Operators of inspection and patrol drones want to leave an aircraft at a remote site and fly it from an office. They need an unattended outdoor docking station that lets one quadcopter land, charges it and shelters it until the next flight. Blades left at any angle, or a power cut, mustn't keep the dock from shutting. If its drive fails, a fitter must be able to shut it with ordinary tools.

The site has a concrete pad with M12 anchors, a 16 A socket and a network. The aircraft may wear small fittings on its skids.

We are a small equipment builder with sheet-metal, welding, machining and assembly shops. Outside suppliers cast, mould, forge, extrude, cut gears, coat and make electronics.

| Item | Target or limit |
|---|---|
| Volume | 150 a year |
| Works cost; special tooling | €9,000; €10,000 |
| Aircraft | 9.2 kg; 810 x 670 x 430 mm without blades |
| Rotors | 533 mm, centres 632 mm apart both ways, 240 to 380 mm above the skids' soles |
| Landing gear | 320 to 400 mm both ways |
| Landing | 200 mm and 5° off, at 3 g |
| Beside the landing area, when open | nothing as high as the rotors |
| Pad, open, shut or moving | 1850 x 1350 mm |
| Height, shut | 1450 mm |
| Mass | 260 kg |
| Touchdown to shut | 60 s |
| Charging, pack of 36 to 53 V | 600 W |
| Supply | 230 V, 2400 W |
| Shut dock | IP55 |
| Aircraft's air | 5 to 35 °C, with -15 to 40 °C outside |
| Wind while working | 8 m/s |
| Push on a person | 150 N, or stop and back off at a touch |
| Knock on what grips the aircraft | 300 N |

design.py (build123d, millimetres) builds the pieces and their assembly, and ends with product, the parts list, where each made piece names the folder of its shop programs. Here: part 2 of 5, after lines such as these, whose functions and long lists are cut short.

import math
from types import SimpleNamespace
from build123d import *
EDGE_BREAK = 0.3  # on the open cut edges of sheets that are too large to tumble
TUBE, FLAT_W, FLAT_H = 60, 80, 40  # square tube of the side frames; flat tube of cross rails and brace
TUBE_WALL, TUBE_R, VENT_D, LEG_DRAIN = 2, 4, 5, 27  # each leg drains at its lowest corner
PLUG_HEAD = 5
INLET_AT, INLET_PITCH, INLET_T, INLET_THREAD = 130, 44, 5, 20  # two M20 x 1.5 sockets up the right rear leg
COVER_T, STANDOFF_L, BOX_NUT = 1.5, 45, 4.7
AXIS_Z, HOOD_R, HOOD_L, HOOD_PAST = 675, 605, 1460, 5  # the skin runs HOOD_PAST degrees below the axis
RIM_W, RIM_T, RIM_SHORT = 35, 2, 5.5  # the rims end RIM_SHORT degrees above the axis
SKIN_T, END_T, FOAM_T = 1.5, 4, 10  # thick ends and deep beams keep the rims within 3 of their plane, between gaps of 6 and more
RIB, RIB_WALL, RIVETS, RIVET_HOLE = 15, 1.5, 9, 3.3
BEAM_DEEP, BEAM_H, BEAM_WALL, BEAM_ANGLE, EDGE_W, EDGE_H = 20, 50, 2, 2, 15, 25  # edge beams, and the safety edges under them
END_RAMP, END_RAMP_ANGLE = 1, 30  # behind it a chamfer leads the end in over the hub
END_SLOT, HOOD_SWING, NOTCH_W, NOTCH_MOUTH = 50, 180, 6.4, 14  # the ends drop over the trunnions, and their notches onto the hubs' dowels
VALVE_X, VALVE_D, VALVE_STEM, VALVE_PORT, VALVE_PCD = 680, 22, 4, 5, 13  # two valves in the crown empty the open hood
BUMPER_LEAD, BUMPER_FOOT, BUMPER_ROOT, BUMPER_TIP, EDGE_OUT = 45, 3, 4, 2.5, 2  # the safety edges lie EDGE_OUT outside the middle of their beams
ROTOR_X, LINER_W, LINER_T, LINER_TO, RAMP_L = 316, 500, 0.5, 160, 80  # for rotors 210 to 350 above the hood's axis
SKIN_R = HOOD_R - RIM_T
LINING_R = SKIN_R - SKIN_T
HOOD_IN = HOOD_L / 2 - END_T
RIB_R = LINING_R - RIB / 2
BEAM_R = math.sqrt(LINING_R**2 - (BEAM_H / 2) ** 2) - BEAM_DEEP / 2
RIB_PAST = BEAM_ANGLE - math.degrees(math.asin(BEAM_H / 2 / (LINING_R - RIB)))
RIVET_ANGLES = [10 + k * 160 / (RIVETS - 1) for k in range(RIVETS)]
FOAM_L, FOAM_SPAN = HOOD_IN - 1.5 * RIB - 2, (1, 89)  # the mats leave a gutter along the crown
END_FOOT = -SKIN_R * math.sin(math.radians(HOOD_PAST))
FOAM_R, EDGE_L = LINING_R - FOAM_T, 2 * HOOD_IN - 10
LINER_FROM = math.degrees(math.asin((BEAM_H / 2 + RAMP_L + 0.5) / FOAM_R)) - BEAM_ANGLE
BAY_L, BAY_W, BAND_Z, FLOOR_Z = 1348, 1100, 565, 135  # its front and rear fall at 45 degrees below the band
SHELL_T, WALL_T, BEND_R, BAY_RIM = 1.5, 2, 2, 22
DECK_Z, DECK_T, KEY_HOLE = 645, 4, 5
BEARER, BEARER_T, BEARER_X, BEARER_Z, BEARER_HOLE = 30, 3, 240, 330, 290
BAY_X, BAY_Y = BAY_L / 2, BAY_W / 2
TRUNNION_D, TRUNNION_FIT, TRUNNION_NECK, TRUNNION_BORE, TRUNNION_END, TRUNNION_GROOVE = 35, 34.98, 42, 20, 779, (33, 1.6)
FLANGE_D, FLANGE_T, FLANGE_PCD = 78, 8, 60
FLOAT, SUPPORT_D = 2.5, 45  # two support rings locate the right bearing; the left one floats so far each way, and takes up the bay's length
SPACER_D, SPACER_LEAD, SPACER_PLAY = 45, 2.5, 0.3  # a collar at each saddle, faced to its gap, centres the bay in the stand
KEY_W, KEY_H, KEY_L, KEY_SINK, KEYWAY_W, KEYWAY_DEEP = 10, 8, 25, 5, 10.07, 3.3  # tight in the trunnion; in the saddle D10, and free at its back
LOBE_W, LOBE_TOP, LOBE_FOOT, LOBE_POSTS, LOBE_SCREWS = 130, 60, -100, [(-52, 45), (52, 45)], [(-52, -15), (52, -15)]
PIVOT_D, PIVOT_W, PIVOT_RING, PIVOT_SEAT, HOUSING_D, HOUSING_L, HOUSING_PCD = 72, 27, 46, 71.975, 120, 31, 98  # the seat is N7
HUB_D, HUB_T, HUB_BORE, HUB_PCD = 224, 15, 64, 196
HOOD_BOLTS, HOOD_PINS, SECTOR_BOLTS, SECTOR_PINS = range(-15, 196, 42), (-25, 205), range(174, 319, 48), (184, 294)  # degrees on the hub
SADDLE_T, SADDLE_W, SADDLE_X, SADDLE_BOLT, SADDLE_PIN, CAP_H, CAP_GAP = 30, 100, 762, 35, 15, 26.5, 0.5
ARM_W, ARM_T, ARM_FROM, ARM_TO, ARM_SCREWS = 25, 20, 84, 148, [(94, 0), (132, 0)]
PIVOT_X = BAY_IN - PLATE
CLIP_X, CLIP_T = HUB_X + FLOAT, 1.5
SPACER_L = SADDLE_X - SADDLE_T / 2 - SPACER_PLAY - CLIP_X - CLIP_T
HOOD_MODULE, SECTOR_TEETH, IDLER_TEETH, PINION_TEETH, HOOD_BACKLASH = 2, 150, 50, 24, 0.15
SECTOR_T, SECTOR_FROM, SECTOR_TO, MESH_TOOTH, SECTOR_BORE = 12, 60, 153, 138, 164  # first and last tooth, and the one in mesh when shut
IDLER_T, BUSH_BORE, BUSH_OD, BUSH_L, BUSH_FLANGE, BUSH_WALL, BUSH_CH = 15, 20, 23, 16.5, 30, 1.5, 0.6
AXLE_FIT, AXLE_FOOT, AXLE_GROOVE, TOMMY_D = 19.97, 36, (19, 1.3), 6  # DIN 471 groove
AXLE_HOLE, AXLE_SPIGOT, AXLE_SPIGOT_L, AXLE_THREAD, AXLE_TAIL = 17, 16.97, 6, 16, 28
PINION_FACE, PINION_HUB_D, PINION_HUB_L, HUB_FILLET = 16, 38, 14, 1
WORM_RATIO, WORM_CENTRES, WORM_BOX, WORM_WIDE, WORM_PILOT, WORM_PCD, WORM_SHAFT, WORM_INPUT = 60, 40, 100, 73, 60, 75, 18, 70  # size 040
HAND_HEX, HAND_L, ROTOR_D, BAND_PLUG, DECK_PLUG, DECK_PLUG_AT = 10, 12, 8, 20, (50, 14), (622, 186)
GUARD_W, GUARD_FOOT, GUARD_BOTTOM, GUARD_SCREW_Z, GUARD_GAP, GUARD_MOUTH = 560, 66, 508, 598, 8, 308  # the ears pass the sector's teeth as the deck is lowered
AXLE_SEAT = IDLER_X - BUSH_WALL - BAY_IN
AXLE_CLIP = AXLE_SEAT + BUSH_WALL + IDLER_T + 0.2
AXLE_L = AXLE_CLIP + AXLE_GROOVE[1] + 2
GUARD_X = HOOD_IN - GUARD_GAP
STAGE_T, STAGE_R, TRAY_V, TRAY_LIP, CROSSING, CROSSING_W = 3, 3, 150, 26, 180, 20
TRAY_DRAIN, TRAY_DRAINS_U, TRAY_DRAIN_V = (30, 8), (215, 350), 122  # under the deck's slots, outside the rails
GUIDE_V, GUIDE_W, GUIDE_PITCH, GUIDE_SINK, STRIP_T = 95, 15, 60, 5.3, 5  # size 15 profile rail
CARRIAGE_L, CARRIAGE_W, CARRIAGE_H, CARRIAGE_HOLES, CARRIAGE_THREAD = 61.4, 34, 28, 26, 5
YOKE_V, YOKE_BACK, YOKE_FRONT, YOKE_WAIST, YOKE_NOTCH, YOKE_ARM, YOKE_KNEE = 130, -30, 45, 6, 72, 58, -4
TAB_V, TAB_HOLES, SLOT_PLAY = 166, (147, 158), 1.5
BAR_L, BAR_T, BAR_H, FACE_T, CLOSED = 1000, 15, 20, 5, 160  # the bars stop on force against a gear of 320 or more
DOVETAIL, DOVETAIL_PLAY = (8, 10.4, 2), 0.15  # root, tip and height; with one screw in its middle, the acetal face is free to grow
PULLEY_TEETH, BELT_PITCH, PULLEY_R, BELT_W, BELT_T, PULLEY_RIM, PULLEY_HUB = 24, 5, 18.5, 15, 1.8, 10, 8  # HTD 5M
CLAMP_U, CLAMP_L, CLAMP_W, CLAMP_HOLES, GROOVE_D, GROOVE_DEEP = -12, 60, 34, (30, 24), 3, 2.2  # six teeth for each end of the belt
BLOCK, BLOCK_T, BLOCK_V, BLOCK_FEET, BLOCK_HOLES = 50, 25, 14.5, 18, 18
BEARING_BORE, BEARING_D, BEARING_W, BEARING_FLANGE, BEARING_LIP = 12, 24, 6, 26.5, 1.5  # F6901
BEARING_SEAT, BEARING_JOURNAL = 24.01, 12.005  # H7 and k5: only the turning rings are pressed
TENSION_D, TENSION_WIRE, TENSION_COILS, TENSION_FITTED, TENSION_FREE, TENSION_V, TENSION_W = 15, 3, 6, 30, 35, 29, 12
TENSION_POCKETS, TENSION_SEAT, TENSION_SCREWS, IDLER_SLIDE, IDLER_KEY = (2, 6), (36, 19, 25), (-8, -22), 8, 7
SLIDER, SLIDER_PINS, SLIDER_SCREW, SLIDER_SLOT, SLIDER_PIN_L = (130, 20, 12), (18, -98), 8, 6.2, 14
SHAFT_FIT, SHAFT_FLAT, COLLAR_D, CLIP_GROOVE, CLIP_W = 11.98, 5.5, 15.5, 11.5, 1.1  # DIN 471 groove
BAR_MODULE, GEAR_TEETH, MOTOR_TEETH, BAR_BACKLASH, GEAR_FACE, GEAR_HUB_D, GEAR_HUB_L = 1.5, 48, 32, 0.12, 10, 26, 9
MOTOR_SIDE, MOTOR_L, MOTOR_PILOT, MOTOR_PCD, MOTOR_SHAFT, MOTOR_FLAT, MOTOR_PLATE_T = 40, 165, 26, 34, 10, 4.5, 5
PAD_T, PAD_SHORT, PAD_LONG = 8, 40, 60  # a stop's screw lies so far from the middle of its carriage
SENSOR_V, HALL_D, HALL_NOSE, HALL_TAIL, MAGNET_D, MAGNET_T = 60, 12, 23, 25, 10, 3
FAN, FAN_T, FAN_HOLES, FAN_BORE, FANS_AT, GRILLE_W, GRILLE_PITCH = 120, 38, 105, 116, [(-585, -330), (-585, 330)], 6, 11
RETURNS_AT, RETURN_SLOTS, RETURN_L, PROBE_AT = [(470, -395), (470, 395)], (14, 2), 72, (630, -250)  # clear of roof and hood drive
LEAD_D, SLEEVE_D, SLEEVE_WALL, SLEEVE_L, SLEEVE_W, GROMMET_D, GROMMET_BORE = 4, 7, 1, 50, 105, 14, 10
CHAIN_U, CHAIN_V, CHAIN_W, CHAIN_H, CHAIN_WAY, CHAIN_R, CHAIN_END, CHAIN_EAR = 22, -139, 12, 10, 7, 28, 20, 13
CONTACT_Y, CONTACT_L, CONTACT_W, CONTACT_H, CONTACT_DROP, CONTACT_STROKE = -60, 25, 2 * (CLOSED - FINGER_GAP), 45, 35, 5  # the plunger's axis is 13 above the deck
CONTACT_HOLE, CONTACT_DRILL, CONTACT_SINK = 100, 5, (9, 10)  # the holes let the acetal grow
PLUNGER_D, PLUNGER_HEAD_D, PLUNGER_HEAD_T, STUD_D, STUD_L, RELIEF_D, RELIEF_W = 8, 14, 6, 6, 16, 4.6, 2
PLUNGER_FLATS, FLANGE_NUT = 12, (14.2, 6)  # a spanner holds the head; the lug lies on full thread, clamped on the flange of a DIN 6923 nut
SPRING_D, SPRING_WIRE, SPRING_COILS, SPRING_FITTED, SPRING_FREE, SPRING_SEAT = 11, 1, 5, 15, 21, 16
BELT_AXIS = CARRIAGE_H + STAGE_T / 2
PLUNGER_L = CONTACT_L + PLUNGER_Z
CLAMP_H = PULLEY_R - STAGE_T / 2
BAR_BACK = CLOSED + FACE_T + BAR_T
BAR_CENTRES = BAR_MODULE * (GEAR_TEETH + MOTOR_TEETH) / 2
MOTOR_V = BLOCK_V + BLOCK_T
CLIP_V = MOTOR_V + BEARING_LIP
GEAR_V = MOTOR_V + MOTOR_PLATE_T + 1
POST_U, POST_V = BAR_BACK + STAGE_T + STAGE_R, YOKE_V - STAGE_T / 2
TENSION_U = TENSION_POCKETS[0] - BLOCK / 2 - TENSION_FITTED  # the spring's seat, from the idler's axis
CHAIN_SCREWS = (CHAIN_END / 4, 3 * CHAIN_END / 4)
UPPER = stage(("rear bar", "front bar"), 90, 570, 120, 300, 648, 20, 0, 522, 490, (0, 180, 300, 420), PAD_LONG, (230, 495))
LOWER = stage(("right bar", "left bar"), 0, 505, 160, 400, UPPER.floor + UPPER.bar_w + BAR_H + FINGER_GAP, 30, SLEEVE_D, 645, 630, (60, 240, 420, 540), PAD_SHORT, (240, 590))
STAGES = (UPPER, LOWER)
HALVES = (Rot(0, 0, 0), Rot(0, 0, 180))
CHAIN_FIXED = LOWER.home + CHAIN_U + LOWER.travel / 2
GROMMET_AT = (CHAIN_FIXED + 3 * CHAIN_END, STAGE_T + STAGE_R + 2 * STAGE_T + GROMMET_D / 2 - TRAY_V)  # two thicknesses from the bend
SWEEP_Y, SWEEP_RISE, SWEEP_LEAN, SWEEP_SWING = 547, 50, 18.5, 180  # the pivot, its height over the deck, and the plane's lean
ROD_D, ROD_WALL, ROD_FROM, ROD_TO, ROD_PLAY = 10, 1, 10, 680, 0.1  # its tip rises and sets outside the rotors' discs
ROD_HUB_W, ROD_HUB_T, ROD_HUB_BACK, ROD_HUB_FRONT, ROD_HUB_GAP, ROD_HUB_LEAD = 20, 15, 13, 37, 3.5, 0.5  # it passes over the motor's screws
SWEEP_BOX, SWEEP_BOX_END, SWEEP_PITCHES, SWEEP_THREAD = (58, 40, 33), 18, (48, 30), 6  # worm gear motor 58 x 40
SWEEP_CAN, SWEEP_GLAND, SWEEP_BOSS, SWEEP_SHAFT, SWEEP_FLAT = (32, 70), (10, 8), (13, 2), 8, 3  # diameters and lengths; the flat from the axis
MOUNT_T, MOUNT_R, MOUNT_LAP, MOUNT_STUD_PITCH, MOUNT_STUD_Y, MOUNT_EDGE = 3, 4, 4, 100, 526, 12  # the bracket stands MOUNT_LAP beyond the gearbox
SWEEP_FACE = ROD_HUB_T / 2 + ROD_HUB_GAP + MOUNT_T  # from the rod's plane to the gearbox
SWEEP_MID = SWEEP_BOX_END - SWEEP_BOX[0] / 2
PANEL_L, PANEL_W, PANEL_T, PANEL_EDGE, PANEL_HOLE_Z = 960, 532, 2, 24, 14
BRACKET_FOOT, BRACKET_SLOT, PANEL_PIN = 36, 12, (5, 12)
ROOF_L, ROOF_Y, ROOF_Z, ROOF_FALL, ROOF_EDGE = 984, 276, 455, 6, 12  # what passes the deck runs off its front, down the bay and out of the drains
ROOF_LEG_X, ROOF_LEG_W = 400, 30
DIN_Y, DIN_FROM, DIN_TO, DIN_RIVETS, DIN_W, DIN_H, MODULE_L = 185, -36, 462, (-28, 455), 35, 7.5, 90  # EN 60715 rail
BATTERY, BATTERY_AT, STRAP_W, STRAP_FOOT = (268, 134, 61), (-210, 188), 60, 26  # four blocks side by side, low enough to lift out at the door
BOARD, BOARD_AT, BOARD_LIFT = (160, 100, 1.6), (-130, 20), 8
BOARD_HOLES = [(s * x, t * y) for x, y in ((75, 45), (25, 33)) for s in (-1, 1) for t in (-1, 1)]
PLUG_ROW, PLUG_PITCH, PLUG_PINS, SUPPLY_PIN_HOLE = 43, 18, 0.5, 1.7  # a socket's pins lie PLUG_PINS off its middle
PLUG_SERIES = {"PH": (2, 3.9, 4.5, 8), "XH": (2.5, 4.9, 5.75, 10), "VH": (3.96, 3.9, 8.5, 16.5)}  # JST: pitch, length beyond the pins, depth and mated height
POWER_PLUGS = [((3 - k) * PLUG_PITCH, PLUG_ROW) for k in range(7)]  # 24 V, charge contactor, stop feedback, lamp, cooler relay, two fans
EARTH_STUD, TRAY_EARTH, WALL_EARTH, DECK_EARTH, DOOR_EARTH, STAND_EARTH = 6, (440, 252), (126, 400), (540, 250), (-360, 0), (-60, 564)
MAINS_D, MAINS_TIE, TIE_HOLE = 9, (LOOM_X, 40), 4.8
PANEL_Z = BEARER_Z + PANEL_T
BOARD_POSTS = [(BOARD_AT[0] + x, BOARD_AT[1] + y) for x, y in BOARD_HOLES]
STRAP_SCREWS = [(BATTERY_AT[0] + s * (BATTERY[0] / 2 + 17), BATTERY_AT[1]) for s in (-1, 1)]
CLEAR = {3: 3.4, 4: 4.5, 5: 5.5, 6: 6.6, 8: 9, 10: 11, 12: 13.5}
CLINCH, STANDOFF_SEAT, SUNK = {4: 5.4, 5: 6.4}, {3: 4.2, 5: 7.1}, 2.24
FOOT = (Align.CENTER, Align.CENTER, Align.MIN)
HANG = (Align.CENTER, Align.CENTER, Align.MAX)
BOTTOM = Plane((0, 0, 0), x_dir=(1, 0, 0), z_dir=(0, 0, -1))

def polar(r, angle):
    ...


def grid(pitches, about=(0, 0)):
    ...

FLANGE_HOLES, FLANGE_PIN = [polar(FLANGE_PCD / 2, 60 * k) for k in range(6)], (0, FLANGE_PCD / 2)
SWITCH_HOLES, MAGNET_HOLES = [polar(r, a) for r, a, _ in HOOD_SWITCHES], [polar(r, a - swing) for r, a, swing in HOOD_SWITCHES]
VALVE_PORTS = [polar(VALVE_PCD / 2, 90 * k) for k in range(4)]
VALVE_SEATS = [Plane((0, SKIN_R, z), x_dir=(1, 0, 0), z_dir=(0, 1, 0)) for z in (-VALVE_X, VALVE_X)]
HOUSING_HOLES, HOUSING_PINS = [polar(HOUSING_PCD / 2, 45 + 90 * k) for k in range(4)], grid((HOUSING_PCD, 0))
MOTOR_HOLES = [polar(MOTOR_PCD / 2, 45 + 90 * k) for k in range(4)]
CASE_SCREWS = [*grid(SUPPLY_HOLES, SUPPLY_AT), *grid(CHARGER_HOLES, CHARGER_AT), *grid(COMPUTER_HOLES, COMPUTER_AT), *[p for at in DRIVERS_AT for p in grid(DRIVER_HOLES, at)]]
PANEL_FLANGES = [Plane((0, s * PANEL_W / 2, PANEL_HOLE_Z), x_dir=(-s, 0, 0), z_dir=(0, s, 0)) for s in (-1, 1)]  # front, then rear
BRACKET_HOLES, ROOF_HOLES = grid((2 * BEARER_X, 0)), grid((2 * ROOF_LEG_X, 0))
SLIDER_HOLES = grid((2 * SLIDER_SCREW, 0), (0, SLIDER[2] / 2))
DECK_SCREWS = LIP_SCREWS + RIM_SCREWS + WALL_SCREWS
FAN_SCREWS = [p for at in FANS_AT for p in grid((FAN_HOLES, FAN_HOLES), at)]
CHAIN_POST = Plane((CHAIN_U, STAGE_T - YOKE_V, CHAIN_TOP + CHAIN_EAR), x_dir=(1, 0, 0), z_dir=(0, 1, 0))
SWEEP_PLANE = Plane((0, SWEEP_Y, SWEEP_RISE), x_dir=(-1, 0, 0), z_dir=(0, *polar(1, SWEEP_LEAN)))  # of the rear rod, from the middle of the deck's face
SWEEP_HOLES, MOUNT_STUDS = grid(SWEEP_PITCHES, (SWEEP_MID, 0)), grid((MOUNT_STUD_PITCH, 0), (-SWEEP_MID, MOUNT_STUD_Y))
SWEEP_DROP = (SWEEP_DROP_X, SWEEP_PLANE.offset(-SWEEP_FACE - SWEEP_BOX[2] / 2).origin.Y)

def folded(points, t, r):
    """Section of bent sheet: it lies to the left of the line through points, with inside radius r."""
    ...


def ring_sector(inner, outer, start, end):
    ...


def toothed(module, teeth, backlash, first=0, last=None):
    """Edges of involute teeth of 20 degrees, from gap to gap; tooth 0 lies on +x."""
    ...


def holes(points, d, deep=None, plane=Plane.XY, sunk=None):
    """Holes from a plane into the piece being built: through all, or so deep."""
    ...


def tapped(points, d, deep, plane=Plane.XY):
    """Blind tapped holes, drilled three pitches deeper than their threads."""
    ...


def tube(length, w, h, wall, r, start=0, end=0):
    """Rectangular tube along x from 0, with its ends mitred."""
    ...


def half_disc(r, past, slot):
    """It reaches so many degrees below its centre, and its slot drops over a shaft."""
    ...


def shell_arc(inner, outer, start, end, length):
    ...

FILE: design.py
# ---- Pivots and hood drive

def make_trunnion():
    length, r, neck, bore = TRUNNION_END - PIVOT_X, TRUNNION_FIT / 2, TRUNNION_NECK / 2, TRUNNION_BORE / 2
    clip, groove, wide = CLIP_X - PIVOT_X, TRUNNION_GROOVE[0] / 2, TRUNNION_GROOVE[1]
    shoulder = clip - PIVOT_W - 2 * FLOAT
    with BuildPart() as trunnion:
        with BuildSketch(Plane.XZ):
            Polygon((bore + 1, -FLANGE_T), (FLANGE_D / 2 - 0.5, -FLANGE_T), (FLANGE_D / 2, 0.5 - FLANGE_T), (FLANGE_D / 2, 0), (neck, 0), (neck, shoulder - 0.5),
                    (neck - 0.5, shoulder), (r, shoulder), (r, clip), (groove, clip), (groove, clip + wide), (r, clip + wide), (r, length - 1),
                    (r - 1, length), (bore + 1, length), (bore, length - 1), (bore, 1 - FLANGE_T), align=None)
        revolve(axis=Axis.Z)
        add(holes(FLANGE_HOLES, CLEAR[8]), mode=Mode.SUBTRACT)
        add(holes([FLANGE_PIN], 6), mode=Mode.SUBTRACT)  # reamed for a dowel
        with BuildSketch(Plane.XZ.offset(TRUNNION_D / 2)):
            with Locations((0, SADDLE_X - PIVOT_X)):
                SlotOverall(KEY_L, KEY_W, rotation=90)
        extrude(amount=-KEY_SINK, mode=Mode.SUBTRACT)
    return trunnion.part


def make_trunnion_collar():
    """Its chamfer leads the bay in between the saddles."""
    with BuildPart() as collar:
        Cylinder(SPACER_D / 2, SPACER_L, align=FOOT)
        chamfer(collar.edges().sort_by(Axis.Z)[-1], SPACER_LEAD)
        Cylinder(TRUNNION_D / 2 + 0.05, SPACER_L, align=FOOT, mode=Mode.SUBTRACT)
    return collar.part


def make_hub_disc():
    with BuildPart() as hub:
        with BuildSketch():
            Circle(HUB_D / 2)
            Circle(HUB_BORE / 2, mode=Mode.SUBTRACT)
        extrude(amount=HUB_T)
        add(holes(HOUSING_HOLES + [polar(HUB_PCD / 2, a) for a in (*HOOD_BOLTS, *SECTOR_BOLTS)], 8), mode=Mode.SUBTRACT)  # tapped M8
        add(holes(HOUSING_PINS + [polar(HUB_PCD / 2, a) for a in (*HOOD_PINS, *SECTOR_PINS)], 6), mode=Mode.SUBTRACT)  # reamed for dowels
    return hub.part


def make_hub_housing():
    """z = 0 lies on the hub disc, which shuts the bearing in."""
    seat, lip, r = PIVOT_SEAT / 2, HUB_BORE / 2, HOUSING_D / 2
    with BuildPart() as housing:
        with BuildSketch(Plane.XZ):
            Polygon((seat + 0.5, 0), (seat, -0.5), (seat, -PIVOT_W), (lip, -PIVOT_W), (lip, -HOUSING_L), (r, -HOUSING_L), (r, 0), align=None)
        revolve(axis=Axis.Z)
        add(holes(HOUSING_HOLES, CLEAR[8]), mode=Mode.SUBTRACT)
        add(holes(HOUSING_PINS, 6), mode=Mode.SUBTRACT)  # reamed for dowels
    return housing.part


def sector_blank(margin=0.0):
    start, end = ((k + s / 2) * 360 / SECTOR_TEETH for k, s in ((SECTOR_FROM, -1), (SECTOR_TO, 1)))
    return ring_sector(SECTOR_BORE / 2, HOOD_MODULE * (SECTOR_TEETH / 2 + 1) + margin, start, end)


def make_sector_gear():
    teeth = Wire(toothed(HOOD_MODULE, SECTOR_TEETH, HOOD_BACKLASH, SECTOR_FROM - 1, SECTOR_TO + 1))
    back = Wire.make_polygon([teeth @ 0, polar(SECTOR_BORE, 75), teeth @ 1], close=False)
    with BuildPart() as gear:
        with BuildSketch():
            add(sector_blank(margin=1))
            add(Face(Wire([*teeth.edges(), *back.edges()])), mode=Mode.INTERSECT)
        extrude(amount=SECTOR_T)
        add(holes([polar(HUB_PCD / 2, a) for a in SECTOR_BOLTS], CLEAR[8]), mode=Mode.SUBTRACT)
        add(holes([polar(HUB_PCD / 2, a) for a in SECTOR_PINS], 6), mode=Mode.SUBTRACT)
        add(holes(ARM_SCREWS, CLEAR[8], SECTOR_T, Plane.XY.offset(SECTOR_T), sunk=8 * SUNK), mode=Mode.SUBTRACT)
        add(holes(MAGNET_HOLES, MAGNET_D + 0.1), mode=Mode.SUBTRACT)
    return gear.part


def make_hood_idler():
    with BuildPart() as idler:
        with BuildSketch():
            add(Face(Wire(toothed(HOOD_MODULE, IDLER_TEETH, HOOD_BACKLASH))))
        extrude(amount=IDLER_T)
        add(holes([(0, 0)], BUSH_OD, IDLER_T, BOTTOM, sunk=BUSH_OD + 2 * BUSH_WALL), mode=Mode.SUBTRACT)  # the chamfer leads the bush in
    return idler.part


def make_idler_axle():
    """z = 0 lies on the drive plate; a bar in the cross hole holds it against its nut."""
    r, foot, spigot, tail, groove, wide = AXLE_FIT / 2, AXLE_FOOT / 2, AXLE_SPIGOT / 2, AXLE_THREAD / 2, AXLE_GROOVE[0] / 2, AXLE_GROOVE[1]
    with BuildPart() as axle:
        with BuildSketch(Plane.XZ):
            Polygon((0, -AXLE_TAIL), (tail - 1.3, -AXLE_TAIL), (tail, 1.3 - AXLE_TAIL), (tail, -AXLE_SPIGOT_L), (spigot, 0.5 - AXLE_SPIGOT_L), (spigot, 0), (foot, 0), (foot, AXLE_SEAT),
                    (r, AXLE_SEAT), (r, AXLE_CLIP), (groove, AXLE_CLIP), (groove, AXLE_CLIP + wide), (r, AXLE_CLIP + wide), (r, AXLE_L - 0.5), (r - 0.5, AXLE_L), (0, AXLE_L), align=None)
        revolve(axis=Axis.Z)
        add(holes([(0, AXLE_SEAT / 2)], TOMMY_D, plane=Plane.XZ), mode=Mode.SUBTRACT)
    return axle.part


def hub_gear(module, teeth, backlash, face, hub_d, hub_l, bore, screw):
    """A spur gear on a hub that stands on z = 0, with a set screw along x."""
    with BuildPart(mode=Mode.PRIVATE) as gear:
        Cylinder(hub_d / 2, hub_l, align=FOOT)
        with BuildSketch(Plane.XY.offset(hub_l)):
            add(Face(Wire(toothed(module, teeth, backlash))))
        extrude(amount=face)
        fillet(gear.edges().filter_by(GeomType.CIRCLE).filter_by(lambda e: e.is_closed).sort_by(Axis.Z)[-1], HUB_FILLET)
        add(holes([(0, 0)], bore), mode=Mode.SUBTRACT)
        with Locations(Pos(0, 0, 0), Pos(0, 0, hub_l + face) * Rot(180, 0, 0)):
            Cone(bore / 2 + 0.5, bore / 2, 0.5, align=FOOT, mode=Mode.SUBTRACT)
        add(holes([(0, hub_l / 2)], screw, hub_d / 2, Plane.YZ.offset(hub_d / 2)), mode=Mode.SUBTRACT)
    return gear.part


def make_hood_pinion():
    with BuildPart() as pinion:
        add(hub_gear(HOOD_MODULE, PINION_TEETH, HOOD_BACKLASH, PINION_FACE, PINION_HUB_D, PINION_HUB_L, WORM_SHAFT, 6))
        Box(WORM_SHAFT / 2 + 2.8, 6, 100, align=(Align.MIN, Align.CENTER, Align.CENTER), mode=Mode.SUBTRACT)  # DIN 6885 keyway 6 x 6
    return pinion.part


def make_stop_arm():
    with BuildPart() as arm:
        with Locations((ARM_FROM, 0, 0)):
            Box(ARM_TO - ARM_FROM, ARM_T, ARM_W, align=(Align.MIN, Align.CENTER, Align.MAX))
        add(holes(ARM_SCREWS, 8), mode=Mode.SUBTRACT)  # tapped M8
    return arm.part


# ---- Hood: its round pieces are built about z, the hood's axis, and its straight ones along x

def make_hood_skin():
    with BuildPart() as skin:
        with BuildSketch() as section:
            add(ring_sector(LINING_R, SKIN_R, -HOOD_PAST, 180 + HOOD_PAST))
            chamfer(section.vertices(), EDGE_BREAK)  # both hems; the curved edges lie against the end plates
        extrude(amount=HOOD_IN, both=True)
        for seat in VALVE_SEATS:
            add(holes([(0, 0)], VALVE_STEM, 2 * SKIN_T, seat), mode=Mode.SUBTRACT)
            add(holes(VALVE_PORTS, VALVE_PORT, 2 * SKIN_T, seat), mode=Mode.SUBTRACT)
    return skin.part


def make_hood_rim():
    with BuildPart() as rim:
        add(shell_arc(SKIN_R, HOOD_R, RIM_SHORT, 180 - RIM_SHORT, RIM_W))
        chamfer(rim.faces().sort_by(SortBy.AREA)[-1].edges(), EDGE_BREAK)
    return rim.part


def make_hood_foam():
    return shell_arc(FOAM_R, LINING_R, *FOAM_SPAN, FOAM_L)


def make_blade_liner():
    return shell_arc(FOAM_R - LINER_T, FOAM_R, LINER_FROM, LINER_TO, LINER_W)


def hood_end_blank():
    with BuildPart(mode=Mode.PRIVATE) as end:
        with BuildSketch():
            add(half_disc(SKIN_R, HOOD_PAST, END_SLOT))
            for x, y in (polar(HUB_PCD / 2, a) for a in HOOD_PINS):
                flank = [(NOTCH_W / 2, 0), (NOTCH_W / 2, -NOTCH_W / 2), (NOTCH_MOUTH / 2, END_FOOT - y - 1)]
                with Locations((x, y)):
                    Circle(NOTCH_W / 2, mode=Mode.SUBTRACT)
                    Polygon(*[(-u, v) for u, v in flank], *flank[::-1], align=None, mode=Mode.SUBTRACT)
        extrude(amount=END_T)
        split(bisect_by=Plane((0, END_FOOT, END_RAMP), z_dir=(0, *polar(1, 90 - END_RAMP_ANGLE))))
        add(holes([polar(HUB_PCD / 2, a) for a in HOOD_BOLTS], CLEAR[8]), mode=Mode.SUBTRACT)
        add(holes([polar(RIB_R, a) for a in RIVET_ANGLES], RIVET_HOLE + 0.2), mode=Mode.SUBTRACT)  # with room for the coat
    return end.part


def make_hood_end():
    with BuildPart() as end:
        add(hood_end_blank())
        chamfer(end.faces().sort_by(Axis.Z)[-1].edges().filter_by(GeomType.CIRCLE).group_by(SortBy.RADIUS)[-1], EDGE_BREAK)  # the safety edges cover its straight edge
    return end.part


def make_middle_rib():
    with BuildPart() as rib:
        with BuildSketch(Plane.XZ.rotated((0, 0, -RIB_PAST))):
            with Locations((RIB_R, 0)):
                RectangleRounded(RIB, RIB, RIB_WALL + 0.5)
                RectangleRounded(RIB - 2 * RIB_WALL, RIB - 2 * RIB_WALL, 0.5, mode=Mode.SUBTRACT)
        revolve(axis=Axis.Z, revolution_arc=180 + 2 * RIB_PAST)
    return rib.part


def make_end_rib():
    with BuildPart() as rib:
        add(make_middle_rib())
        add(holes([polar(RIB_R, a) for a in RIVET_ANGLES], RIVET_HOLE, 2 * RIB_WALL, Plane.XY.offset(RIB / 2)), mode=Mode.SUBTRACT)
    return rib.part


def make_edge_beam():
    return tube(2 * HOOD_IN, BEAM_DEEP, BEAM_H, BEAM_WALL, BEAM_WALL + 0.5)


# Both sections start at the leading beam's inner face: the bumper's foot lies between beam and safety edge, and the ramp's back follows the foam
BUMPER_H, BUMPER_W = BUMPER_FOOT + EDGE_H + BUMPER_LEAD, (BEAM_DEEP + EDGE_W) / 2 + EDGE_OUT
BUMPER_SECTION = [(0, 0), (0, -BUMPER_H), (BUMPER_TIP, -BUMPER_H), (BUMPER_ROOT, -BUMPER_FOOT - EDGE_H), (BUMPER_ROOT, -BUMPER_FOOT), (BUMPER_W, -BUMPER_FOOT), (BUMPER_W, 0)]

RAMP_SECTION = [(0, RAMP_L), (0, 0), *[(math.sqrt(FOAM_R**2 - (BEAM_H / 2 + z) ** 2) - BEAM_R + BEAM_DEEP / 2, z) for z in (k * RAMP_L / 4 for k in range(5))]]


def make_blade_bumper():
    with BuildPart() as bumper:
        with BuildSketch(Plane.YZ):
            Polygon(*BUMPER_SECTION, align=None)
        extrude(amount=EDGE_L / 2, both=True)
    return bumper.part


def make_blade_ramp():
    with BuildPart() as ramp:
        with BuildSketch(Plane.YZ):
            Polygon(*RAMP_SECTION, align=None)
        extrude(amount=LINER_W / 2, both=True)
    return ramp.part


# ---- Deck and centring stages

def make_deck():
    notch = BAY_X - PIVOT_X + STANDOFF_L - 2
    with BuildPart() as deck:
        with BuildSketch():
            RectangleRounded(BAY_L, BAY_W, 4)
            with Locations(*grid((0, (GUARD_W + GUARD_MOUTH) / 2 + COVER_T))):
                RectangleRounded(2 * GUARD_X, (GUARD_W - GUARD_MOUTH) / 2 + COVER_T, 2)  # ears over the gear guards
            with Locations(*grid((BAY_L, 0))):
                RectangleRounded(2 * notch, LOBE_W + 1, 3, mode=Mode.SUBTRACT)
            with Locations(DECK_PLUG_AT):
                SlotOverall(*DECK_PLUG, mode=Mode.SUBTRACT)
            for s in STAGES:
                front, back, end, inner, outer = BAR_BACK - SLOT_PLAY, POST_U + SLOT_PLAY, s.brush + s.travel, POST_V - s.slot / 2, POST_V + s.slot / 2
                slot = [(front, inner), (end, inner), (end, outer), (back, outer), (back, TAB_V + SLOT_PLAY), (front, TAB_V + SLOT_PLAY)]
                for half in HALVES:
                    for side in (-1, 1):
                        corners = [(s.place * half * Pos(u, side * v)).position for u, v in slot[::side]]
                        Polygon(*[(p.X, p.Y) for p in corners], align=None, mode=Mode.SUBTRACT)
                for u, v in grid(CLAMP_HOLES, (s.home + s.travel + CLAMP_U - CLAMP_HOLES[0] / 2, 0)):
                    with Locations(tuple((s.place * Pos(u, v)).position)[:2]):
                        Circle(KEY_HOLE / 2, mode=Mode.SUBTRACT)  # with the bars open, a key reaches the upper belt clamp here
                for u, v in grid((2 * BLOCK_FEET, 0), (-s.pulley, -BLOCK_V - BLOCK_T / 2)):
                    if -u < BAY_X - notch:  # and the idler's screws here, or through the notch
                        with Locations(s.place * Pos(u, v, -s.floor)):
                            SlotCenterToCenter(IDLER_SLIDE, IDLER_KEY, mode=Mode.SUBTRACT)
            for x, y in FANS_AT:
                for off in range(-5 * GRILLE_PITCH, 5 * GRILLE_PITCH + 1, GRILLE_PITCH):
                    with Locations((x + off, y)):
                        SlotOverall(round(2 * math.sqrt((FAN_BORE / 2) ** 2 - off**2)), GRILLE_W, rotation=90, mode=Mode.SUBTRACT)
            with Locations(*RETURNS_AT):
                with GridLocations(GRILLE_PITCH, RETURN_L + GRILLE_W, *RETURN_SLOTS):
                    SlotOverall(RETURN_L, GRILLE_W, rotation=90, mode=Mode.SUBTRACT)
        extrude(amount=-DECK_T)
        add(holes(FAN_SCREWS, CLEAR[5]), mode=Mode.SUBTRACT)
        add(holes([PROBE_AT], HALL_D + 0.3), mode=Mode.SUBTRACT)
        add(holes([DECK_EARTH], EARTH_STUD), mode=Mode.SUBTRACT)
        for half in HALVES:
            add(holes(MOUNT_STUDS, EARTH_STUD, plane=Plane(half)), mode=Mode.SUBTRACT)
            add(holes([SWEEP_DROP], GROMMET_D, plane=Plane(half)), mode=Mode.SUBTRACT)
        add(holes(DECK_SCREWS, CLEAR[4], DECK_T, sunk=4 * SUNK), mode=Mode.SUBTRACT)
    return deck.part


def guide_holes(s):
    return sorted([*s.screws, *[side * u for u in s.pads for side in (-1, 1)]])


def stage_tray(s):
    block_v, t = BLOCK_V + BLOCK_T / 2, STAGE_T
    with BuildPart(mode=Mode.PRIVATE) as tray:
        with BuildSketch(Plane.YZ):
            add(folded([(-TRAY_V - TRAY_LIP, s.high - t), (-TRAY_V, s.high - t), (-TRAY_V, -t), (TRAY_V, -t), (TRAY_V, s.high - t), (TRAY_V + TRAY_LIP, s.high - t)], t, STAGE_R))
        extrude(amount=s.tray, both=True)
        with BuildSketch():
            with Locations((s.pulley, MOTOR_V + 13)):
                RectangleRounded(BLOCK + 6, 30, 3)  # the gears pass here
            with Locations(*grid((2 * BLOCK_FEET, 0), (s.pulley, block_v))):
                Circle(CLEAR[6] / 2)
            with Locations(*grid((2 * BLOCK_FEET, 0), (-s.pulley, -block_v))):
                SlotCenterToCenter(IDLER_SLIDE, CLEAR[6])  # the idler slides here to tighten the belt
            with Locations(*[(-s.pulley - u, -MOTOR_V - SLIDER[1] / 2) for u in SLIDER_PINS]):
                SlotCenterToCenter(IDLER_SLIDE, SLIDER_SLOT)  # and is guided here
            with Locations(*[(-s.pulley - TENSION_U - u, -TENSION_V) for u in TENSION_SCREWS]):
                Circle(CLEAR[5] / 2)
            with Locations(*[p for u in TRAY_DRAINS_U for p in grid((2 * u, 2 * TRAY_DRAIN_V))]):
                SlotOverall(*TRAY_DRAIN)
            with Locations(*[(u, v) for u in guide_holes(s) for v in (-GUIDE_V, GUIDE_V)]):
                Circle(CLEAR[4] / 2)
            with Locations(*[(u, SENSOR_V) for u in s.sensors]):
                Circle(HALL_D / 2 + 0.15)
            with Locations(*grid((2 * s.home + s.travel - 100, 0))):
                RectangleRounded(s.travel + 30, 70, 15)  # way for air, and for the key to the lower belt clamp
        extrude(amount=-t, mode=Mode.SUBTRACT)
        add(holes(s.lips, CLINCH[4], t, Plane.XY.offset(s.high)), mode=Mode.SUBTRACT)
    return tray.part


def make_upper_tray():
    return stage_tray(UPPER)


def make_lower_tray():
    with BuildPart() as tray:
        add(stage_tray(LOWER))
        with BuildSketch(Plane.XZ):
            with Locations((0, CROSSING_W)):
                RectangleRounded(2 * CROSSING, 2 * LOWER.high, 8, align=(Align.CENTER, Align.MIN))  # the upper stage crosses here
        extrude(amount=2 * TRAY_V, both=True, mode=Mode.SUBTRACT)
        for half in HALVES:
            add(holes([GROMMET_AT], GROMMET_D, STAGE_T, Plane(half)), mode=Mode.SUBTRACT)
            add(holes([(CHAIN_FIXED + u, CHAIN_V + CHAIN_EAR) for u in CHAIN_SCREWS], CLEAR[4], STAGE_T, Plane(half)), mode=Mode.SUBTRACT)
    return tray.part


def nut_strip(s):
    with BuildPart(mode=Mode.PRIVATE) as strip:
        Box(2 * s.guide, GUIDE_W, STRIP_T, align=HANG)
        add(holes([(u, 0) for u in guide_holes(s)], 4), mode=Mode.SUBTRACT)  # tapped M4
    return strip.part


def make_upper_strip():
    return nut_strip(UPPER)


def make_lower_strip():
    return nut_strip(LOWER)


def yoke(s):
    """The web lies on the carriages; two cranked posts rise through the deck and end in tabs for the bar."""
    t, bend = STAGE_T, STAGE_T + STAGE_R
    back, top, root = BAR_BACK - s.home, s.bar_w + BAR_H, CARRIAGE_H + bend
    front, rear = POST_U - s.home, POST_U - s.home + s.post
    with BuildPart(mode=Mode.PRIVATE) as part:
        with BuildSketch(Plane.YZ.offset(YOKE_BACK)):
            add(folded([(-YOKE_V, root + 1), (-YOKE_V, CARRIAGE_H), (YOKE_V, CARRIAGE_H), (YOKE_V, root + 1)], t, STAGE_R))
        extrude(amount=YOKE_FRONT - YOKE_BACK)
        with BuildSketch(Plane.XY.offset(CARRIAGE_H)):
            with Locations((YOKE_WAIST, 0)):
                RectangleRounded(2 * YOKE_FRONT, 2 * YOKE_NOTCH, 5, align=(Align.MIN, Align.CENTER))  # room for pulley and gear
            with Locations(*[p for v in (-GUIDE_V, GUIDE_V) for p in grid((CARRIAGE_HOLES, CARRIAGE_HOLES), (0, v))], *grid((0, CLAMP_HOLES[1]), (CLAMP_U, 0))):
                Circle(CLEAR[4] / 2)
        extrude(amount=t, mode=Mode.SUBTRACT)
        for side in (-1, 1):
            with BuildSketch(Plane.XZ.offset(-side * (YOKE_V - t / 2))):
                Polygon((YOKE_BACK, root), (YOKE_FRONT, root), (YOKE_FRONT, root + 8), (rear, root + 16), (rear, top), (front, top), (front, s.high - 4),
                        (YOKE_KNEE, YOKE_ARM + 2), (YOKE_BACK, YOKE_ARM), align=None)
            extrude(amount=t / 2, both=True)
            with BuildSketch(Plane.XY.offset(s.bar_w)):
                add(folded([(back, side * TAB_V), (back, side * (YOKE_V - t)), (front + 1, side * (YOKE_V - t))][::side], t, STAGE_R))
            extrude(amount=BAR_H)
        add(holes([(side * v, s.bar_w + BAR_H / 2) for v in TAB_HOLES for side in (-1, 1)], CLEAR[5], t, Plane.YZ.offset(back + t)), mode=Mode.SUBTRACT)
    return part.part


def make_upper_yoke():
    return yoke(UPPER)


def make_lower_yoke():
    with BuildPart() as part:
        add(yoke(LOWER))
        add(holes([(u, 0) for u in CHAIN_SCREWS], CLEAR[4], STAGE_T, CHAIN_POST), mode=Mode.SUBTRACT)
    return part.part


def make_lead_sleeve():
    with BuildPart() as sleeve:
        Cylinder(SLEEVE_D / 2, SLEEVE_L, align=FOOT)
        Cylinder(SLEEVE_D / 2 - SLEEVE_WALL, SLEEVE_L, align=FOOT, mode=Mode.SUBTRACT)
    return sleeve.part


def dovetailed(joint, rise, play=0.0):
    """Section across a bar or its face: from its plain side at 0 to the joint, and on to the dovetail's tip."""
    half = [(BAR_H / 2, 0), (BAR_H / 2, joint), (DOVETAIL[0] / 2 + play, joint), (DOVETAIL[1] / 2 + play, joint + rise)]
    return half + [(-w, h) for w, h in half[::-1]]


BAR_SECTION, FACE_SECTION = dovetailed(-BAR_T, -DOVETAIL[2]), dovetailed(-FACE_T, DOVETAIL[2] + DOVETAIL_PLAY, DOVETAIL_PLAY)
BAR_UNDERSIDE = Plane((0, 0, -BAR_H / 2), x_dir=(1, 0, 0), z_dir=(0, 0, -1))


def make_push_bar():
    with BuildPart() as bar:
        with BuildSketch(Plane.ZX):
            Polygon(*BAR_SECTION, align=None)
        extrude(amount=BAR_L / 2, both=True)
        add(holes([(side * v, 0) for v in TAB_HOLES for side in (-1, 1)], 5, plane=Plane.YZ), mode=Mode.SUBTRACT)  # tapped M5
        add(holes([(0, 0)], 4, plane=Plane.YZ), mode=Mode.SUBTRACT)  # tapped M4
    return bar.part


def make_contact_bar():
    with BuildPart() as bar:
        add(make_push_bar())
        add(tapped(grid((0, 2 * CONTACT_HOLE), (-BAR_T / 2, 0)), 4, 12, BAR_UNDERSIDE), mode=Mode.SUBTRACT)
    return bar.part


def make_bar_face():
    with BuildPart() as face:
        with BuildSketch(Plane.YZ):
            Polygon(*FACE_SECTION, align=None)
        extrude(amount=BAR_L / 2, both=True)
        add(holes([(0, 0)], CLEAR[4], FACE_T, sunk=4 * SUNK), mode=Mode.SUBTRACT)
    return face.part


def make_belt_block():
    with BuildPart() as block:
        Box(CLAMP_L, CLAMP_W, CLAMP_H, align=FOOT)
        with BuildSketch(Plane.XZ):
            with Locations((0, CLAMP_H)):
                with GridLocations(BELT_PITCH, 0, CLAMP_L // BELT_PITCH, 1):
                    SlotOverall(2 * GROOVE_DEEP, GROOVE_D, rotation=90)  # takes the belt's teeth
        extrude(amount=CLAMP_W, both=True, mode=Mode.SUBTRACT)
        add(holes(grid(CLAMP_HOLES), 4), mode=Mode.SUBTRACT)  # tapped M4
    return block.part


def make_belt_plate():
    with BuildPart() as plate:
        with BuildSketch():
            RectangleRounded(CLAMP_L, CLAMP_W + 2, 2)
        extrude(amount=STAGE_T)
        add(holes(grid(CLAMP_HOLES), CLEAR[4]), mode=Mode.SUBTRACT)
    return plate.part


def pulley_block():
    """z is the pulley's axis, and the block stands on its -y face."""
    with BuildPart(mode=Mode.PRIVATE) as block:
        with Locations((0, -BELT_AXIS, 0)):
            Box(BLOCK, BLOCK, BLOCK_T, align=(Align.CENTER, Align.MIN, Align.MIN))
        add(holes([(0, 0)], BEARING_SEAT), mode=Mode.SUBTRACT)
        with Locations(Pos(0, 0, 0), Pos(0, 0, BLOCK_T) * Rot(180, 0, 0)):
            Cone(BEARING_SEAT / 2 + 0.3, BEARING_SEAT / 2, 0.3, align=FOOT, mode=Mode.SUBTRACT)
    return block.part


def make_bearing_block():
    with BuildPart() as block:
        add(pulley_block())
        add(tapped(grid((2 * BLOCK_FEET, 0), (0, BLOCK_T / 2)), 6, 13, Plane.XZ.offset(BELT_AXIS)), mode=Mode.SUBTRACT)
        add(tapped(grid((2 * BLOCK_HOLES, 0)), 5, 13, Plane.XY.offset(BLOCK_T)), mode=Mode.SUBTRACT)
    return block.part


def make_idler_block():
    with BuildPart() as block:
        add(pulley_block())
        add(holes(grid((2 * BLOCK_FEET, 0), (0, BLOCK_T / 2)), CLEAR[6], BLOCK, Plane.XZ.offset(BELT_AXIS)), mode=Mode.SUBTRACT)
        add(holes([(TENSION_W - BELT_AXIS, TENSION_V - BLOCK_V)], TENSION_D + 1, TENSION_POCKETS[0], Plane.YZ.offset(BLOCK / 2)), mode=Mode.SUBTRACT)
        add(tapped([(u, w - BELT_AXIS) for u, w in SLIDER_HOLES], 5, 13, Plane.XY.offset(BLOCK_T)), mode=Mode.SUBTRACT)
    return block.part


def make_idler_guide():
    """y = 0 lies on the idler's block, z = 0 on the tray, and x = 0 under the pulley's axis."""
    with BuildPart() as guide:
        with Locations((BLOCK / 2, 0, 0)):
            Box(*SLIDER, align=(Align.MAX, Align.MIN, Align.MIN))
        add(holes(SLIDER_HOLES, CLEAR[5], plane=Plane.XZ), mode=Mode.SUBTRACT)
        add(holes([(u, SLIDER[1] / 2) for u in SLIDER_PINS], 6), mode=Mode.SUBTRACT)  # reamed for dowels
    return guide.part


def make_idler_strip():
    with BuildPart() as strip:
        Box(BLOCK, GUIDE_W, STRIP_T, align=HANG)
        add(holes(grid((2 * BLOCK_FEET, 0)), 6), mode=Mode.SUBTRACT)  # tapped M6
    return strip.part


def make_spring_seat():
    """x = 0 is the floor of its pocket."""
    with BuildPart() as seat:
        with Locations((TENSION_POCKETS[1], 0, 0)):
            Box(*TENSION_SEAT, align=(Align.MAX, Align.CENTER, Align.MIN))
        add(holes([(0, TENSION_W)], TENSION_D + 1, TENSION_POCKETS[1], Plane.YZ.offset(TENSION_POCKETS[1])), mode=Mode.SUBTRACT)
        add(tapped([(u, 0) for u in TENSION_SCREWS], 5, 11, BOTTOM), mode=Mode.SUBTRACT)
    return seat.part


def coil(d, wire, length):
    with BuildPart(mode=Mode.PRIVATE) as spring:
        Cylinder(d / 2, length, align=FOOT)
        Cylinder(d / 2 - wire, length, align=FOOT, mode=Mode.SUBTRACT)
    return spring.part


def make_tension_spring():
    return coil(TENSION_D, TENSION_WIRE, TENSION_FITTED)


def make_motor_plate():
    with BuildPart() as plate:
        with BuildSketch():
            with Locations((0, BLOCK - BELT_AXIS)):
                RectangleRounded(BLOCK, BLOCK - BELT_AXIS + BAR_CENTRES + MOTOR_SIDE / 2 + 2, 8, align=(Align.CENTER, Align.MAX))
            Circle(BEARING_FLANGE / 2 + 0.1, mode=Mode.SUBTRACT)
            with Locations((0, -BAR_CENTRES)):
                Circle(MOTOR_PILOT / 2 + 0.1, mode=Mode.SUBTRACT)
        extrude(amount=MOTOR_PLATE_T)
        add(holes(grid((2 * BLOCK_HOLES, 0)), CLEAR[5]), mode=Mode.SUBTRACT)
        add(holes([(x, y - BAR_CENTRES) for x, y in MOTOR_HOLES], CLEAR[4]), mode=Mode.SUBTRACT)
    return plate.part


SHAFT_START = -PULLEY_RIM - PULLEY_HUB
DRIVE_END, IDLER_END = GEAR_V + GEAR_HUB_L + GEAR_FACE, CLIP_V + 3.5
PULLEY_FLAT, GEAR_FLAT = (SHAFT_START, -PULLEY_RIM), (GEAR_V, GEAR_V + GEAR_HUB_L)


def pulley_shaft(end, flats):
    """z = 0 is the middle of the belt."""
    r, seat, collar = SHAFT_FIT / 2, BEARING_JOURNAL / 2, BLOCK_V - BEARING_LIP
    with BuildPart(mode=Mode.PRIVATE) as shaft:
        with BuildSketch(Plane.XZ):
            Polygon((0, SHAFT_START), (r - 0.5, SHAFT_START), (r, SHAFT_START + 0.5), (r, PULLEY_RIM), (COLLAR_D / 2, PULLEY_RIM), (COLLAR_D / 2, collar), (seat, collar),
                    (seat, CLIP_V), (CLIP_GROOVE / 2, CLIP_V), (CLIP_GROOVE / 2, CLIP_V + CLIP_W), (r, CLIP_V + CLIP_W), (r, end - 0.5), (r - 0.5, end), (0, end), align=None)
        revolve(axis=Axis.Z)
        for start, stop in flats:
            with Locations((SHAFT_FLAT, 0, start)):
                Box(2, BEARING_BORE, stop - start, align=(Align.MIN, Align.CENTER, Align.MIN), mode=Mode.SUBTRACT)
    return shaft.part


def make_drive_shaft():
    return pulley_shaft(DRIVE_END, [PULLEY_FLAT, GEAR_FLAT])


def make_idler_shaft():
    return pulley_shaft(IDLER_END, [PULLEY_FLAT])


def make_pulley_gear():
    return hub_gear(BAR_MODULE, GEAR_TEETH, BAR_BACKLASH, GEAR_FACE, GEAR_HUB_D, GEAR_HUB_L, BEARING_BORE, 5)


def make_motor_gear():
    return hub_gear(BAR_MODULE, MOTOR_TEETH, BAR_BACKLASH, GEAR_FACE, GEAR_HUB_D - 2, GEAR_HUB_L, MOTOR_SHAFT, 5)


def make_rail_stop():
    with BuildPart() as pad:
        with Locations((CARRIAGE_L / 2 - PAD_SHORT, 0, 0)):  # its short end stops the lower stage, its long end the upper
            Box(PAD_SHORT + PAD_LONG - CARRIAGE_L, GUIDE_W, PAD_T, align=(Align.MIN, Align.CENTER, Align.MIN))
        add(holes([(0, 0)], CLEAR[4]), mode=Mode.SUBTRACT)
    return pad.part


def contact_screws(side):
    """Along x and z of a contact block."""
    return grid((2 * CONTACT_HOLE, 0), (side * CONTACT_Y, -FACE_T - BAR_T / 2))


def contact_block(side):
    """The pusher under a side bar. z is the plunger's axis, and z = 0 the front, which the plunger's head sinks into."""
    underside = Plane.XZ.offset(CONTACT_H - CONTACT_DROP)
    with BuildPart(mode=Mode.PRIVATE) as block:
        with Locations((side * CONTACT_Y, CONTACT_DROP, 0)):
            Box(CONTACT_W, CONTACT_H, CONTACT_L, align=(Align.CENTER, Align.MAX, Align.MAX))
        for d, deep in ((PLUNGER_D + 0.1, CONTACT_L), (SPRING_D + 1, SPRING_SEAT), (PLUNGER_HEAD_D + 0.5, PLUNGER_HEAD_T)):
            add(holes([(0, 0)], d, deep), mode=Mode.SUBTRACT)
        for d, deep in ((CONTACT_DRILL, CONTACT_H), CONTACT_SINK):
            add(holes(contact_screws(side), d, deep, underside), mode=Mode.SUBTRACT)
    return block.part


def make_contact_block():
    return contact_block(1)


def make_left_contact_block():
    return contact_block(-1)


def make_contact_plunger():
    r, head, stud, neck, end = PLUNGER_D / 2, PLUNGER_HEAD_D / 2, STUD_D / 2, -PLUNGER_L - RELIEF_W, -PLUNGER_L - STUD_L
    with BuildPart() as plunger:
        with BuildSketch(Plane.XZ):
            Polygon((0, PLUNGER_HEAD_T), (head - 1, PLUNGER_HEAD_T), (head, PLUNGER_HEAD_T - 1), (head, 0), (r, 0), (r, 0.3 - PLUNGER_L), (r - 0.3, -PLUNGER_L),
                    (RELIEF_D / 2, -PLUNGER_L), (RELIEF_D / 2, neck), (stud, neck), (stud, end + 0.7), (stud - 0.7, end), (0, end), align=None)
        revolve(axis=Axis.Z)
        with Locations(*grid((PLUNGER_FLATS + PLUNGER_HEAD_D, 0))):
            Box(PLUNGER_HEAD_D, PLUNGER_HEAD_D, PLUNGER_HEAD_T, align=FOOT, mode=Mode.SUBTRACT)
    return plunger.part


def make_contact_spring():
    return coil(SPRING_D, SPRING_WIRE, SPRING_FITTED)


# ---- Blade sweepers

def make_sweeper_bracket():
    """z = 0 lies on the deck, and y = 0 in its middle. The upright leans in over the foot, whose ears drop over two studs."""
    face = SWEEP_PLANE.offset(MOUNT_T - SWEEP_FACE)
    top = face.from_local_coords((0, SWEEP_BOX[1] / 2 + MOUNT_LAP))
    heel = top.Y + top.Z * math.tan(math.radians(SWEEP_LEAN))
    with BuildPart() as bracket:
        with BuildSketch(Plane.YZ.offset(-SWEEP_MID)):
            add(folded([(MOUNT_STUD_Y, 0), (heel, 0), (top.Y, top.Z)], MOUNT_T, MOUNT_R))
        extrude(amount=SWEEP_BOX[0] / 2 + MOUNT_LAP, both=True)
        fillet(bracket.edges().filter_by(lambda e: abs(e.length - MOUNT_T) < 0.01).group_by(Axis.Z)[-1], MOUNT_LAP)
        with BuildSketch():
            with Locations((-SWEEP_MID, MOUNT_STUD_Y)):
                RectangleRounded(MOUNT_STUD_PITCH + 2 * MOUNT_EDGE, 2 * MOUNT_EDGE, MOUNT_LAP)
        extrude(amount=MOUNT_T)
        add(holes(MOUNT_STUDS, CLEAR[EARTH_STUD], MOUNT_T, Plane.XY.offset(MOUNT_T)), mode=Mode.SUBTRACT)
        add(holes([(0, 0)], SWEEP_BOSS[0] + 0.5, MOUNT_T, face), mode=Mode.SUBTRACT)
        add(holes(SWEEP_HOLES, CLEAR[4], MOUNT_T, face), mode=Mode.SUBTRACT)
    return bracket.part


ROD_HUB_INSIDE, ROD_HUB_MOUTH = BOTTOM.offset(ROD_HUB_T / 2), Plane.YZ.offset(ROD_HUB_FRONT)
ROD_HUB_HEEL = Plane((-ROD_HUB_BACK, 0, 0), x_dir=(0, 1, 0), z_dir=(-1, 0, 0))


def make_sweeper_hub():
    """z is the motor's shaft. The rod leaves along x, and behind the shaft a set screw bears on its flat."""
    socket = ROD_D + ROD_PLAY
    with BuildPart() as hub:
        with Locations((-ROD_HUB_BACK, 0, 0)):
            Box(ROD_HUB_BACK + ROD_HUB_FRONT, ROD_HUB_W, ROD_HUB_T, align=(Align.MIN, Align.CENTER, Align.CENTER))
        add(holes([(0, 0)], SWEEP_SHAFT, ROD_HUB_T, ROD_HUB_INSIDE, sunk=SWEEP_SHAFT + 2 * ROD_HUB_LEAD), mode=Mode.SUBTRACT)  # reamed H7
        add(holes([(0, 0)], socket, ROD_HUB_FRONT - ROD_FROM, ROD_HUB_MOUTH, sunk=socket + 2 * ROD_HUB_LEAD), mode=Mode.SUBTRACT)
        with Locations(Plane.YZ.offset(ROD_FROM)):
            Cone(0, socket / 2, 0.3 * socket, align=HANG, mode=Mode.SUBTRACT)  # the drill's point, on which the rod stops
        add(holes([(0, 0)], 5, ROD_HUB_BACK, ROD_HUB_HEEL), mode=Mode.SUBTRACT)  # tapped M5
    return hub.part


def make_sweeper_rod():
    with BuildPart() as rod:
        with BuildSketch(Plane.YZ.offset(ROD_FROM)):
            Circle(ROD_D / 2)
            Circle(ROD_D / 2 - ROD_WALL, mode=Mode.SUBTRACT)
        extrude(amount=ROD_TO - ROD_FROM)
    return rod.part


# ---- Electrical tray

def make_electrical_tray():
    with BuildPart() as tray:
        with BuildSketch(Plane.YZ):
            add(folded([(-PANEL_W / 2, PANEL_EDGE), (-PANEL_W / 2, 0), (PANEL_W / 2, 0), (PANEL_W / 2, PANEL_EDGE)], PANEL_T, BEND_R))
        extrude(amount=PANEL_L / 2, both=True)
        for points, d in ((CASE_SCREWS, CLINCH[4]), (STRAP_SCREWS, CLINCH[5]), ([TRAY_EARTH], EARTH_STUD),
                          ([MAINS_TIE], TIE_HOLE), (BOARD_POSTS, STANDOFF_SEAT[3]), ([(x, DIN_Y) for x in DIN_RIVETS], RIVET_HOLE)):
            add(holes(points, d), mode=Mode.SUBTRACT)
        for flange, d in zip(PANEL_FLANGES, (PANEL_PIN[0], CLINCH[5])):
            add(holes(BRACKET_HOLES, d, PANEL_T, flange), mode=Mode.SUBTRACT)
            add(holes(ROOF_HOLES, STANDOFF_SEAT[5], PANEL_T, flange), mode=Mode.SUBTRACT)
    return tray.part


def make_tray_bracket():
    """y = 0 lies on the tray's flange. The front pair stays on the bearers and takes the tray's pins; the rear pair comes out with the tray."""
    with BuildPart() as bracket:
        with BuildSketch(Plane.YZ):
            add(folded([(0, PANEL_EDGE), (0, 0), (BRACKET_FOOT, 0)], PANEL_T, BEND_R))
        extrude(amount=BEARER / 2, both=True)
        with BuildSketch(Plane.XZ):
            with Locations((0, PANEL_HOLE_Z)):
                SlotOverall(BRACKET_SLOT, CLEAR[5])
        extrude(amount=-PANEL_T, mode=Mode.SUBTRACT)
        add(holes([(0, BEARER_HOLE - PANEL_W / 2)], CLEAR[5]), mode=Mode.SUBTRACT)
    return bracket.part


def roof_z(y):
    return ROOF_Z + y * math.tan(math.radians(ROOF_FALL))


def make_drip_roof():
    """It overhangs the tray all round; four legs, folded from its edges, are screwed to posts on the tray's flanges."""
    front, rear = [(y, roof_z(y)) for y in (-ROOF_Y, ROOF_Y)]
    with BuildPart() as roof:
        with BuildSketch(Plane.YZ):
            add(folded([(-ROOF_Y, PANEL_Z + 2), front, rear, (ROOF_Y, PANEL_Z + 2)], COVER_T, BEND_R))
        extrude(amount=ROOF_L / 2, both=True)
        for y, z in (front, rear):
            with BuildSketch(Plane.XZ.offset(-y)):
                with Locations((0, z - ROOF_EDGE)):
                    Rectangle(2 * ROOF_L, ROOF_Z, align=(Align.CENTER, Align.MAX))
                with Locations(*[(x, z) for x, _ in ROOF_HOLES]):
                    Rectangle(ROOF_LEG_W, 2 * ROOF_Z, mode=Mode.SUBTRACT)
            extrude(amount=ROOF_EDGE, both=True, mode=Mode.SUBTRACT)
            add(holes(ROOF_HOLES, CLEAR[5], plane=Plane((0, y, BEARER_Z + PANEL_HOLE_Z), x_dir=(1, 0, 0), z_dir=(0, 1, 0))), mode=Mode.SUBTRACT)
    return roof.part


def make_battery_strap():
    x, y, z = BATTERY[0] / 2 + 1, BATTERY[1] / 2 + 0.5, BATTERY[2]
    with BuildPart() as strap:
        with BuildSketch(Plane.XZ):
            add(folded([(-x - STRAP_FOOT, 0), (-x, 0), (-x, z), (x, z), (x, 0), (x + STRAP_FOOT, 0)], SHELL_T, BEND_R))
        extrude(amount=STRAP_W / 2, both=True)
        with BuildSketch(Plane.YZ):
            add(folded([(-y, z - STRAP_FOOT), (-y, z), (y, z), (y, z - STRAP_FOOT)], SHELL_T, BEND_R))
        extrude(amount=STRAP_W / 2, both=True)
        add(holes([(u - BATTERY_AT[0], 0) for u, _ in STRAP_SCREWS], CLEAR[5]), mode=Mode.SUBTRACT)
    return strap.part

def make_interlock_board():
    with BuildPart() as board:
        with BuildSketch():
            RectangleRounded(*BOARD[:2], 3)
        extrude(amount=BOARD[2])
        add(holes(BOARD_HOLES, 3.2), mode=Mode.SUBTRACT)
        add(holes(grid((PLUG_SERIES["VH"][0], 0), (POWER_PLUGS[0][0], PLUG_ROW + PLUG_PINS)), SUPPLY_PIN_HOLE), mode=Mode.SUBTRACT)
    return board.part



def turned(*profile):
    """A solid of revolution through (radius, z)."""
    with BuildPart(mode=Mode.PRIVATE) as part:
        with BuildSketch(Plane.XZ):
            Polygon(*profile, align=None)
        revolve(axis=Axis.Z)
    return part.part


def ring(bore, d, start, end):
    return turned((bore / 2, start), (d / 2, start), (d / 2, end), (bore / 2, end))


def make_screw(kind, d, length):
    head, high = {"ISO4762": ({4: 7, 5: 8.5, 6: 10, 8: 13, 10: 16, 12: 18}.get(d), d), "ISO7380": ({6: 10.5, 8: 14}.get(d, 1.9 * d), 0.55 * d),
                  "ISO10642": (SUNK * d, 0), "ISO4026": (d, 0), "TAPPING": (1.9 * d, 0.8 * d), "WAFER": (2 * d, d / 4)}[kind]
    cap = [(d / 2, 0), (head / 2, 0), (head / 2, 0.9 * high), (0.45 * head, high)]
    top = {"ISO4762": cap, "WAFER": cap, "ISO10642": [(d / 2, (d - head) / 2), (head / 2, 0)], "ISO4026": [(d / 2, 0)]}.get(
        kind, [(d / 2, 0), (head / 2, 0), (head / 2, 0.2 * high), (0.4 * head, 0.65 * high), (0.25 * head, high)])
    with BuildPart() as screw:
        add(turned((0, -length), (d / 2 - 0.1 * d, -length), (d / 2, 0.1 * d - length), *top, (0, high)))
        with BuildSketch(Plane.XY.offset(high)):
            RegularPolygon({"ISO4762": 0.4, "ISO4026": 0.25, "WAFER": 0.25}.get(kind, 0.3) * d, 6, major_radius=False)
        extrude(amount=-0.4 * d, mode=Mode.SUBTRACT)
    return screw.part


def make_hex_screw(d, length, across, high):
    with BuildPart() as screw:
        add(turned((0, -length), (0.4 * d, -length), (d / 2, 0.1 * d - length), (d / 2, 0), (0, 0)))
        with BuildSketch():
            RegularPolygon(across / 2, 6, major_radius=False)
        extrude(amount=high)
    return screw.part


def make_washer_screw(kind, d, length, washer):
    """Its origin lies under its captive washer."""
    with BuildPart() as screw:
        Cylinder(d, washer, align=FOOT)
        with Locations((0, 0, washer)):
            add(make_screw(kind, d, length))
    return screw.part


def make_nut(d, across, high):
    with BuildPart() as nut:
        with BuildSketch():
            RegularPolygon(across / 2, 6, major_radius=False)
            Circle(d / 2, mode=Mode.SUBTRACT)
        extrude(amount=high)
    return nut.part


def make_lock_nut():
    with BuildPart() as nut:
        add(make_nut(6, 10, 5.2))
        add(ring(6, 9.4, 5.2, 7))
    return nut.part


def make_flange_nut():
    """Its flange lies at the top."""
    r, high = FLANGE_NUT[0] / 2, FLANGE_NUT[1]
    with BuildPart() as nut:
        add(make_nut(STUD_D, 10, high))
        add(turned((STUD_D / 2, high - 2), (4.9, high - 2), (r, high - 1.1), (r, high), (STUD_D / 2, high)))
    return nut.part


def make_clinch_nut(d, outside):
    return turned((d / 2, -0.9), (CLINCH[d] / 2, -0.9), (CLINCH[d] / 2, 0), (outside / 2, 0), (outside / 2, 2), (d / 2, 2))


def make_dowel(length=18):
    return turned((0, 0), (2.4, 0), (3, 0.6), (3, length - 0.6), (2.4, length), (0, length))


def make_blind_rivet(grip):
    return turned((0, -grip - 3.2), (1.7, -grip - 3.2), (2.3, -grip - 1.3), (1.6, -grip), (1.6, 0), (3.35, 0), (3.35, 0.45), (1.5, 1.3), (0, 1.3))


def make_standoff():
    with BuildPart() as standoff:
        with BuildSketch():
            RegularPolygon(4, 6, major_radius=False)
        extrude(amount=STANDOFF_L)
        Cylinder(2.5, 8, align=HANG)
        add(holes([(0, 0)], 5, 12, Plane.XY.offset(STANDOFF_L)), mode=Mode.SUBTRACT)
    return standoff.part


def make_key(w, h, length):
    with BuildPart() as key:
        with BuildSketch():
            SlotOverall(length, w)
        extrude(amount=h)
    return key.part


def make_tube_plug():
    with BuildPart() as plug:
        with BuildSketch():
            RectangleRounded(TUBE, TUBE, TUBE_R)
        extrude(amount=PLUG_HEAD)
        chamfer(plug.faces().sort_by(Axis.Z)[-1].edges(), 1.5)
        with BuildSketch():
            RectangleRounded(TUBE - 2 * TUBE_WALL + 0.06, TUBE - 2 * TUBE_WALL + 0.06, TUBE_R - TUBE_WALL)  # its ribs
            RectangleRounded(TUBE - 8, TUBE - 8, 1, mode=Mode.SUBTRACT)
        extrude(amount=-17)
    return plug.part


def make_inlet(face):
    with BuildPart() as socket:
        add(turned((0, -9), (INLET_THREAD / 2, -9), (INLET_THREAD / 2, 0), (14, 0), (14, 4), (12.5, 4), (12.5, 18), (10, 18), (10, 7), (0, 7)))
        with BuildSketch(Plane.XY.offset(7)):
            if face == "mains":
                with PolarLocations(5, 3):
                    Circle(1.2)
            else:
                Rectangle(15, 12)
                Rectangle(12, 8, mode=Mode.SUBTRACT)
        extrude(amount=8)
    return socket.part
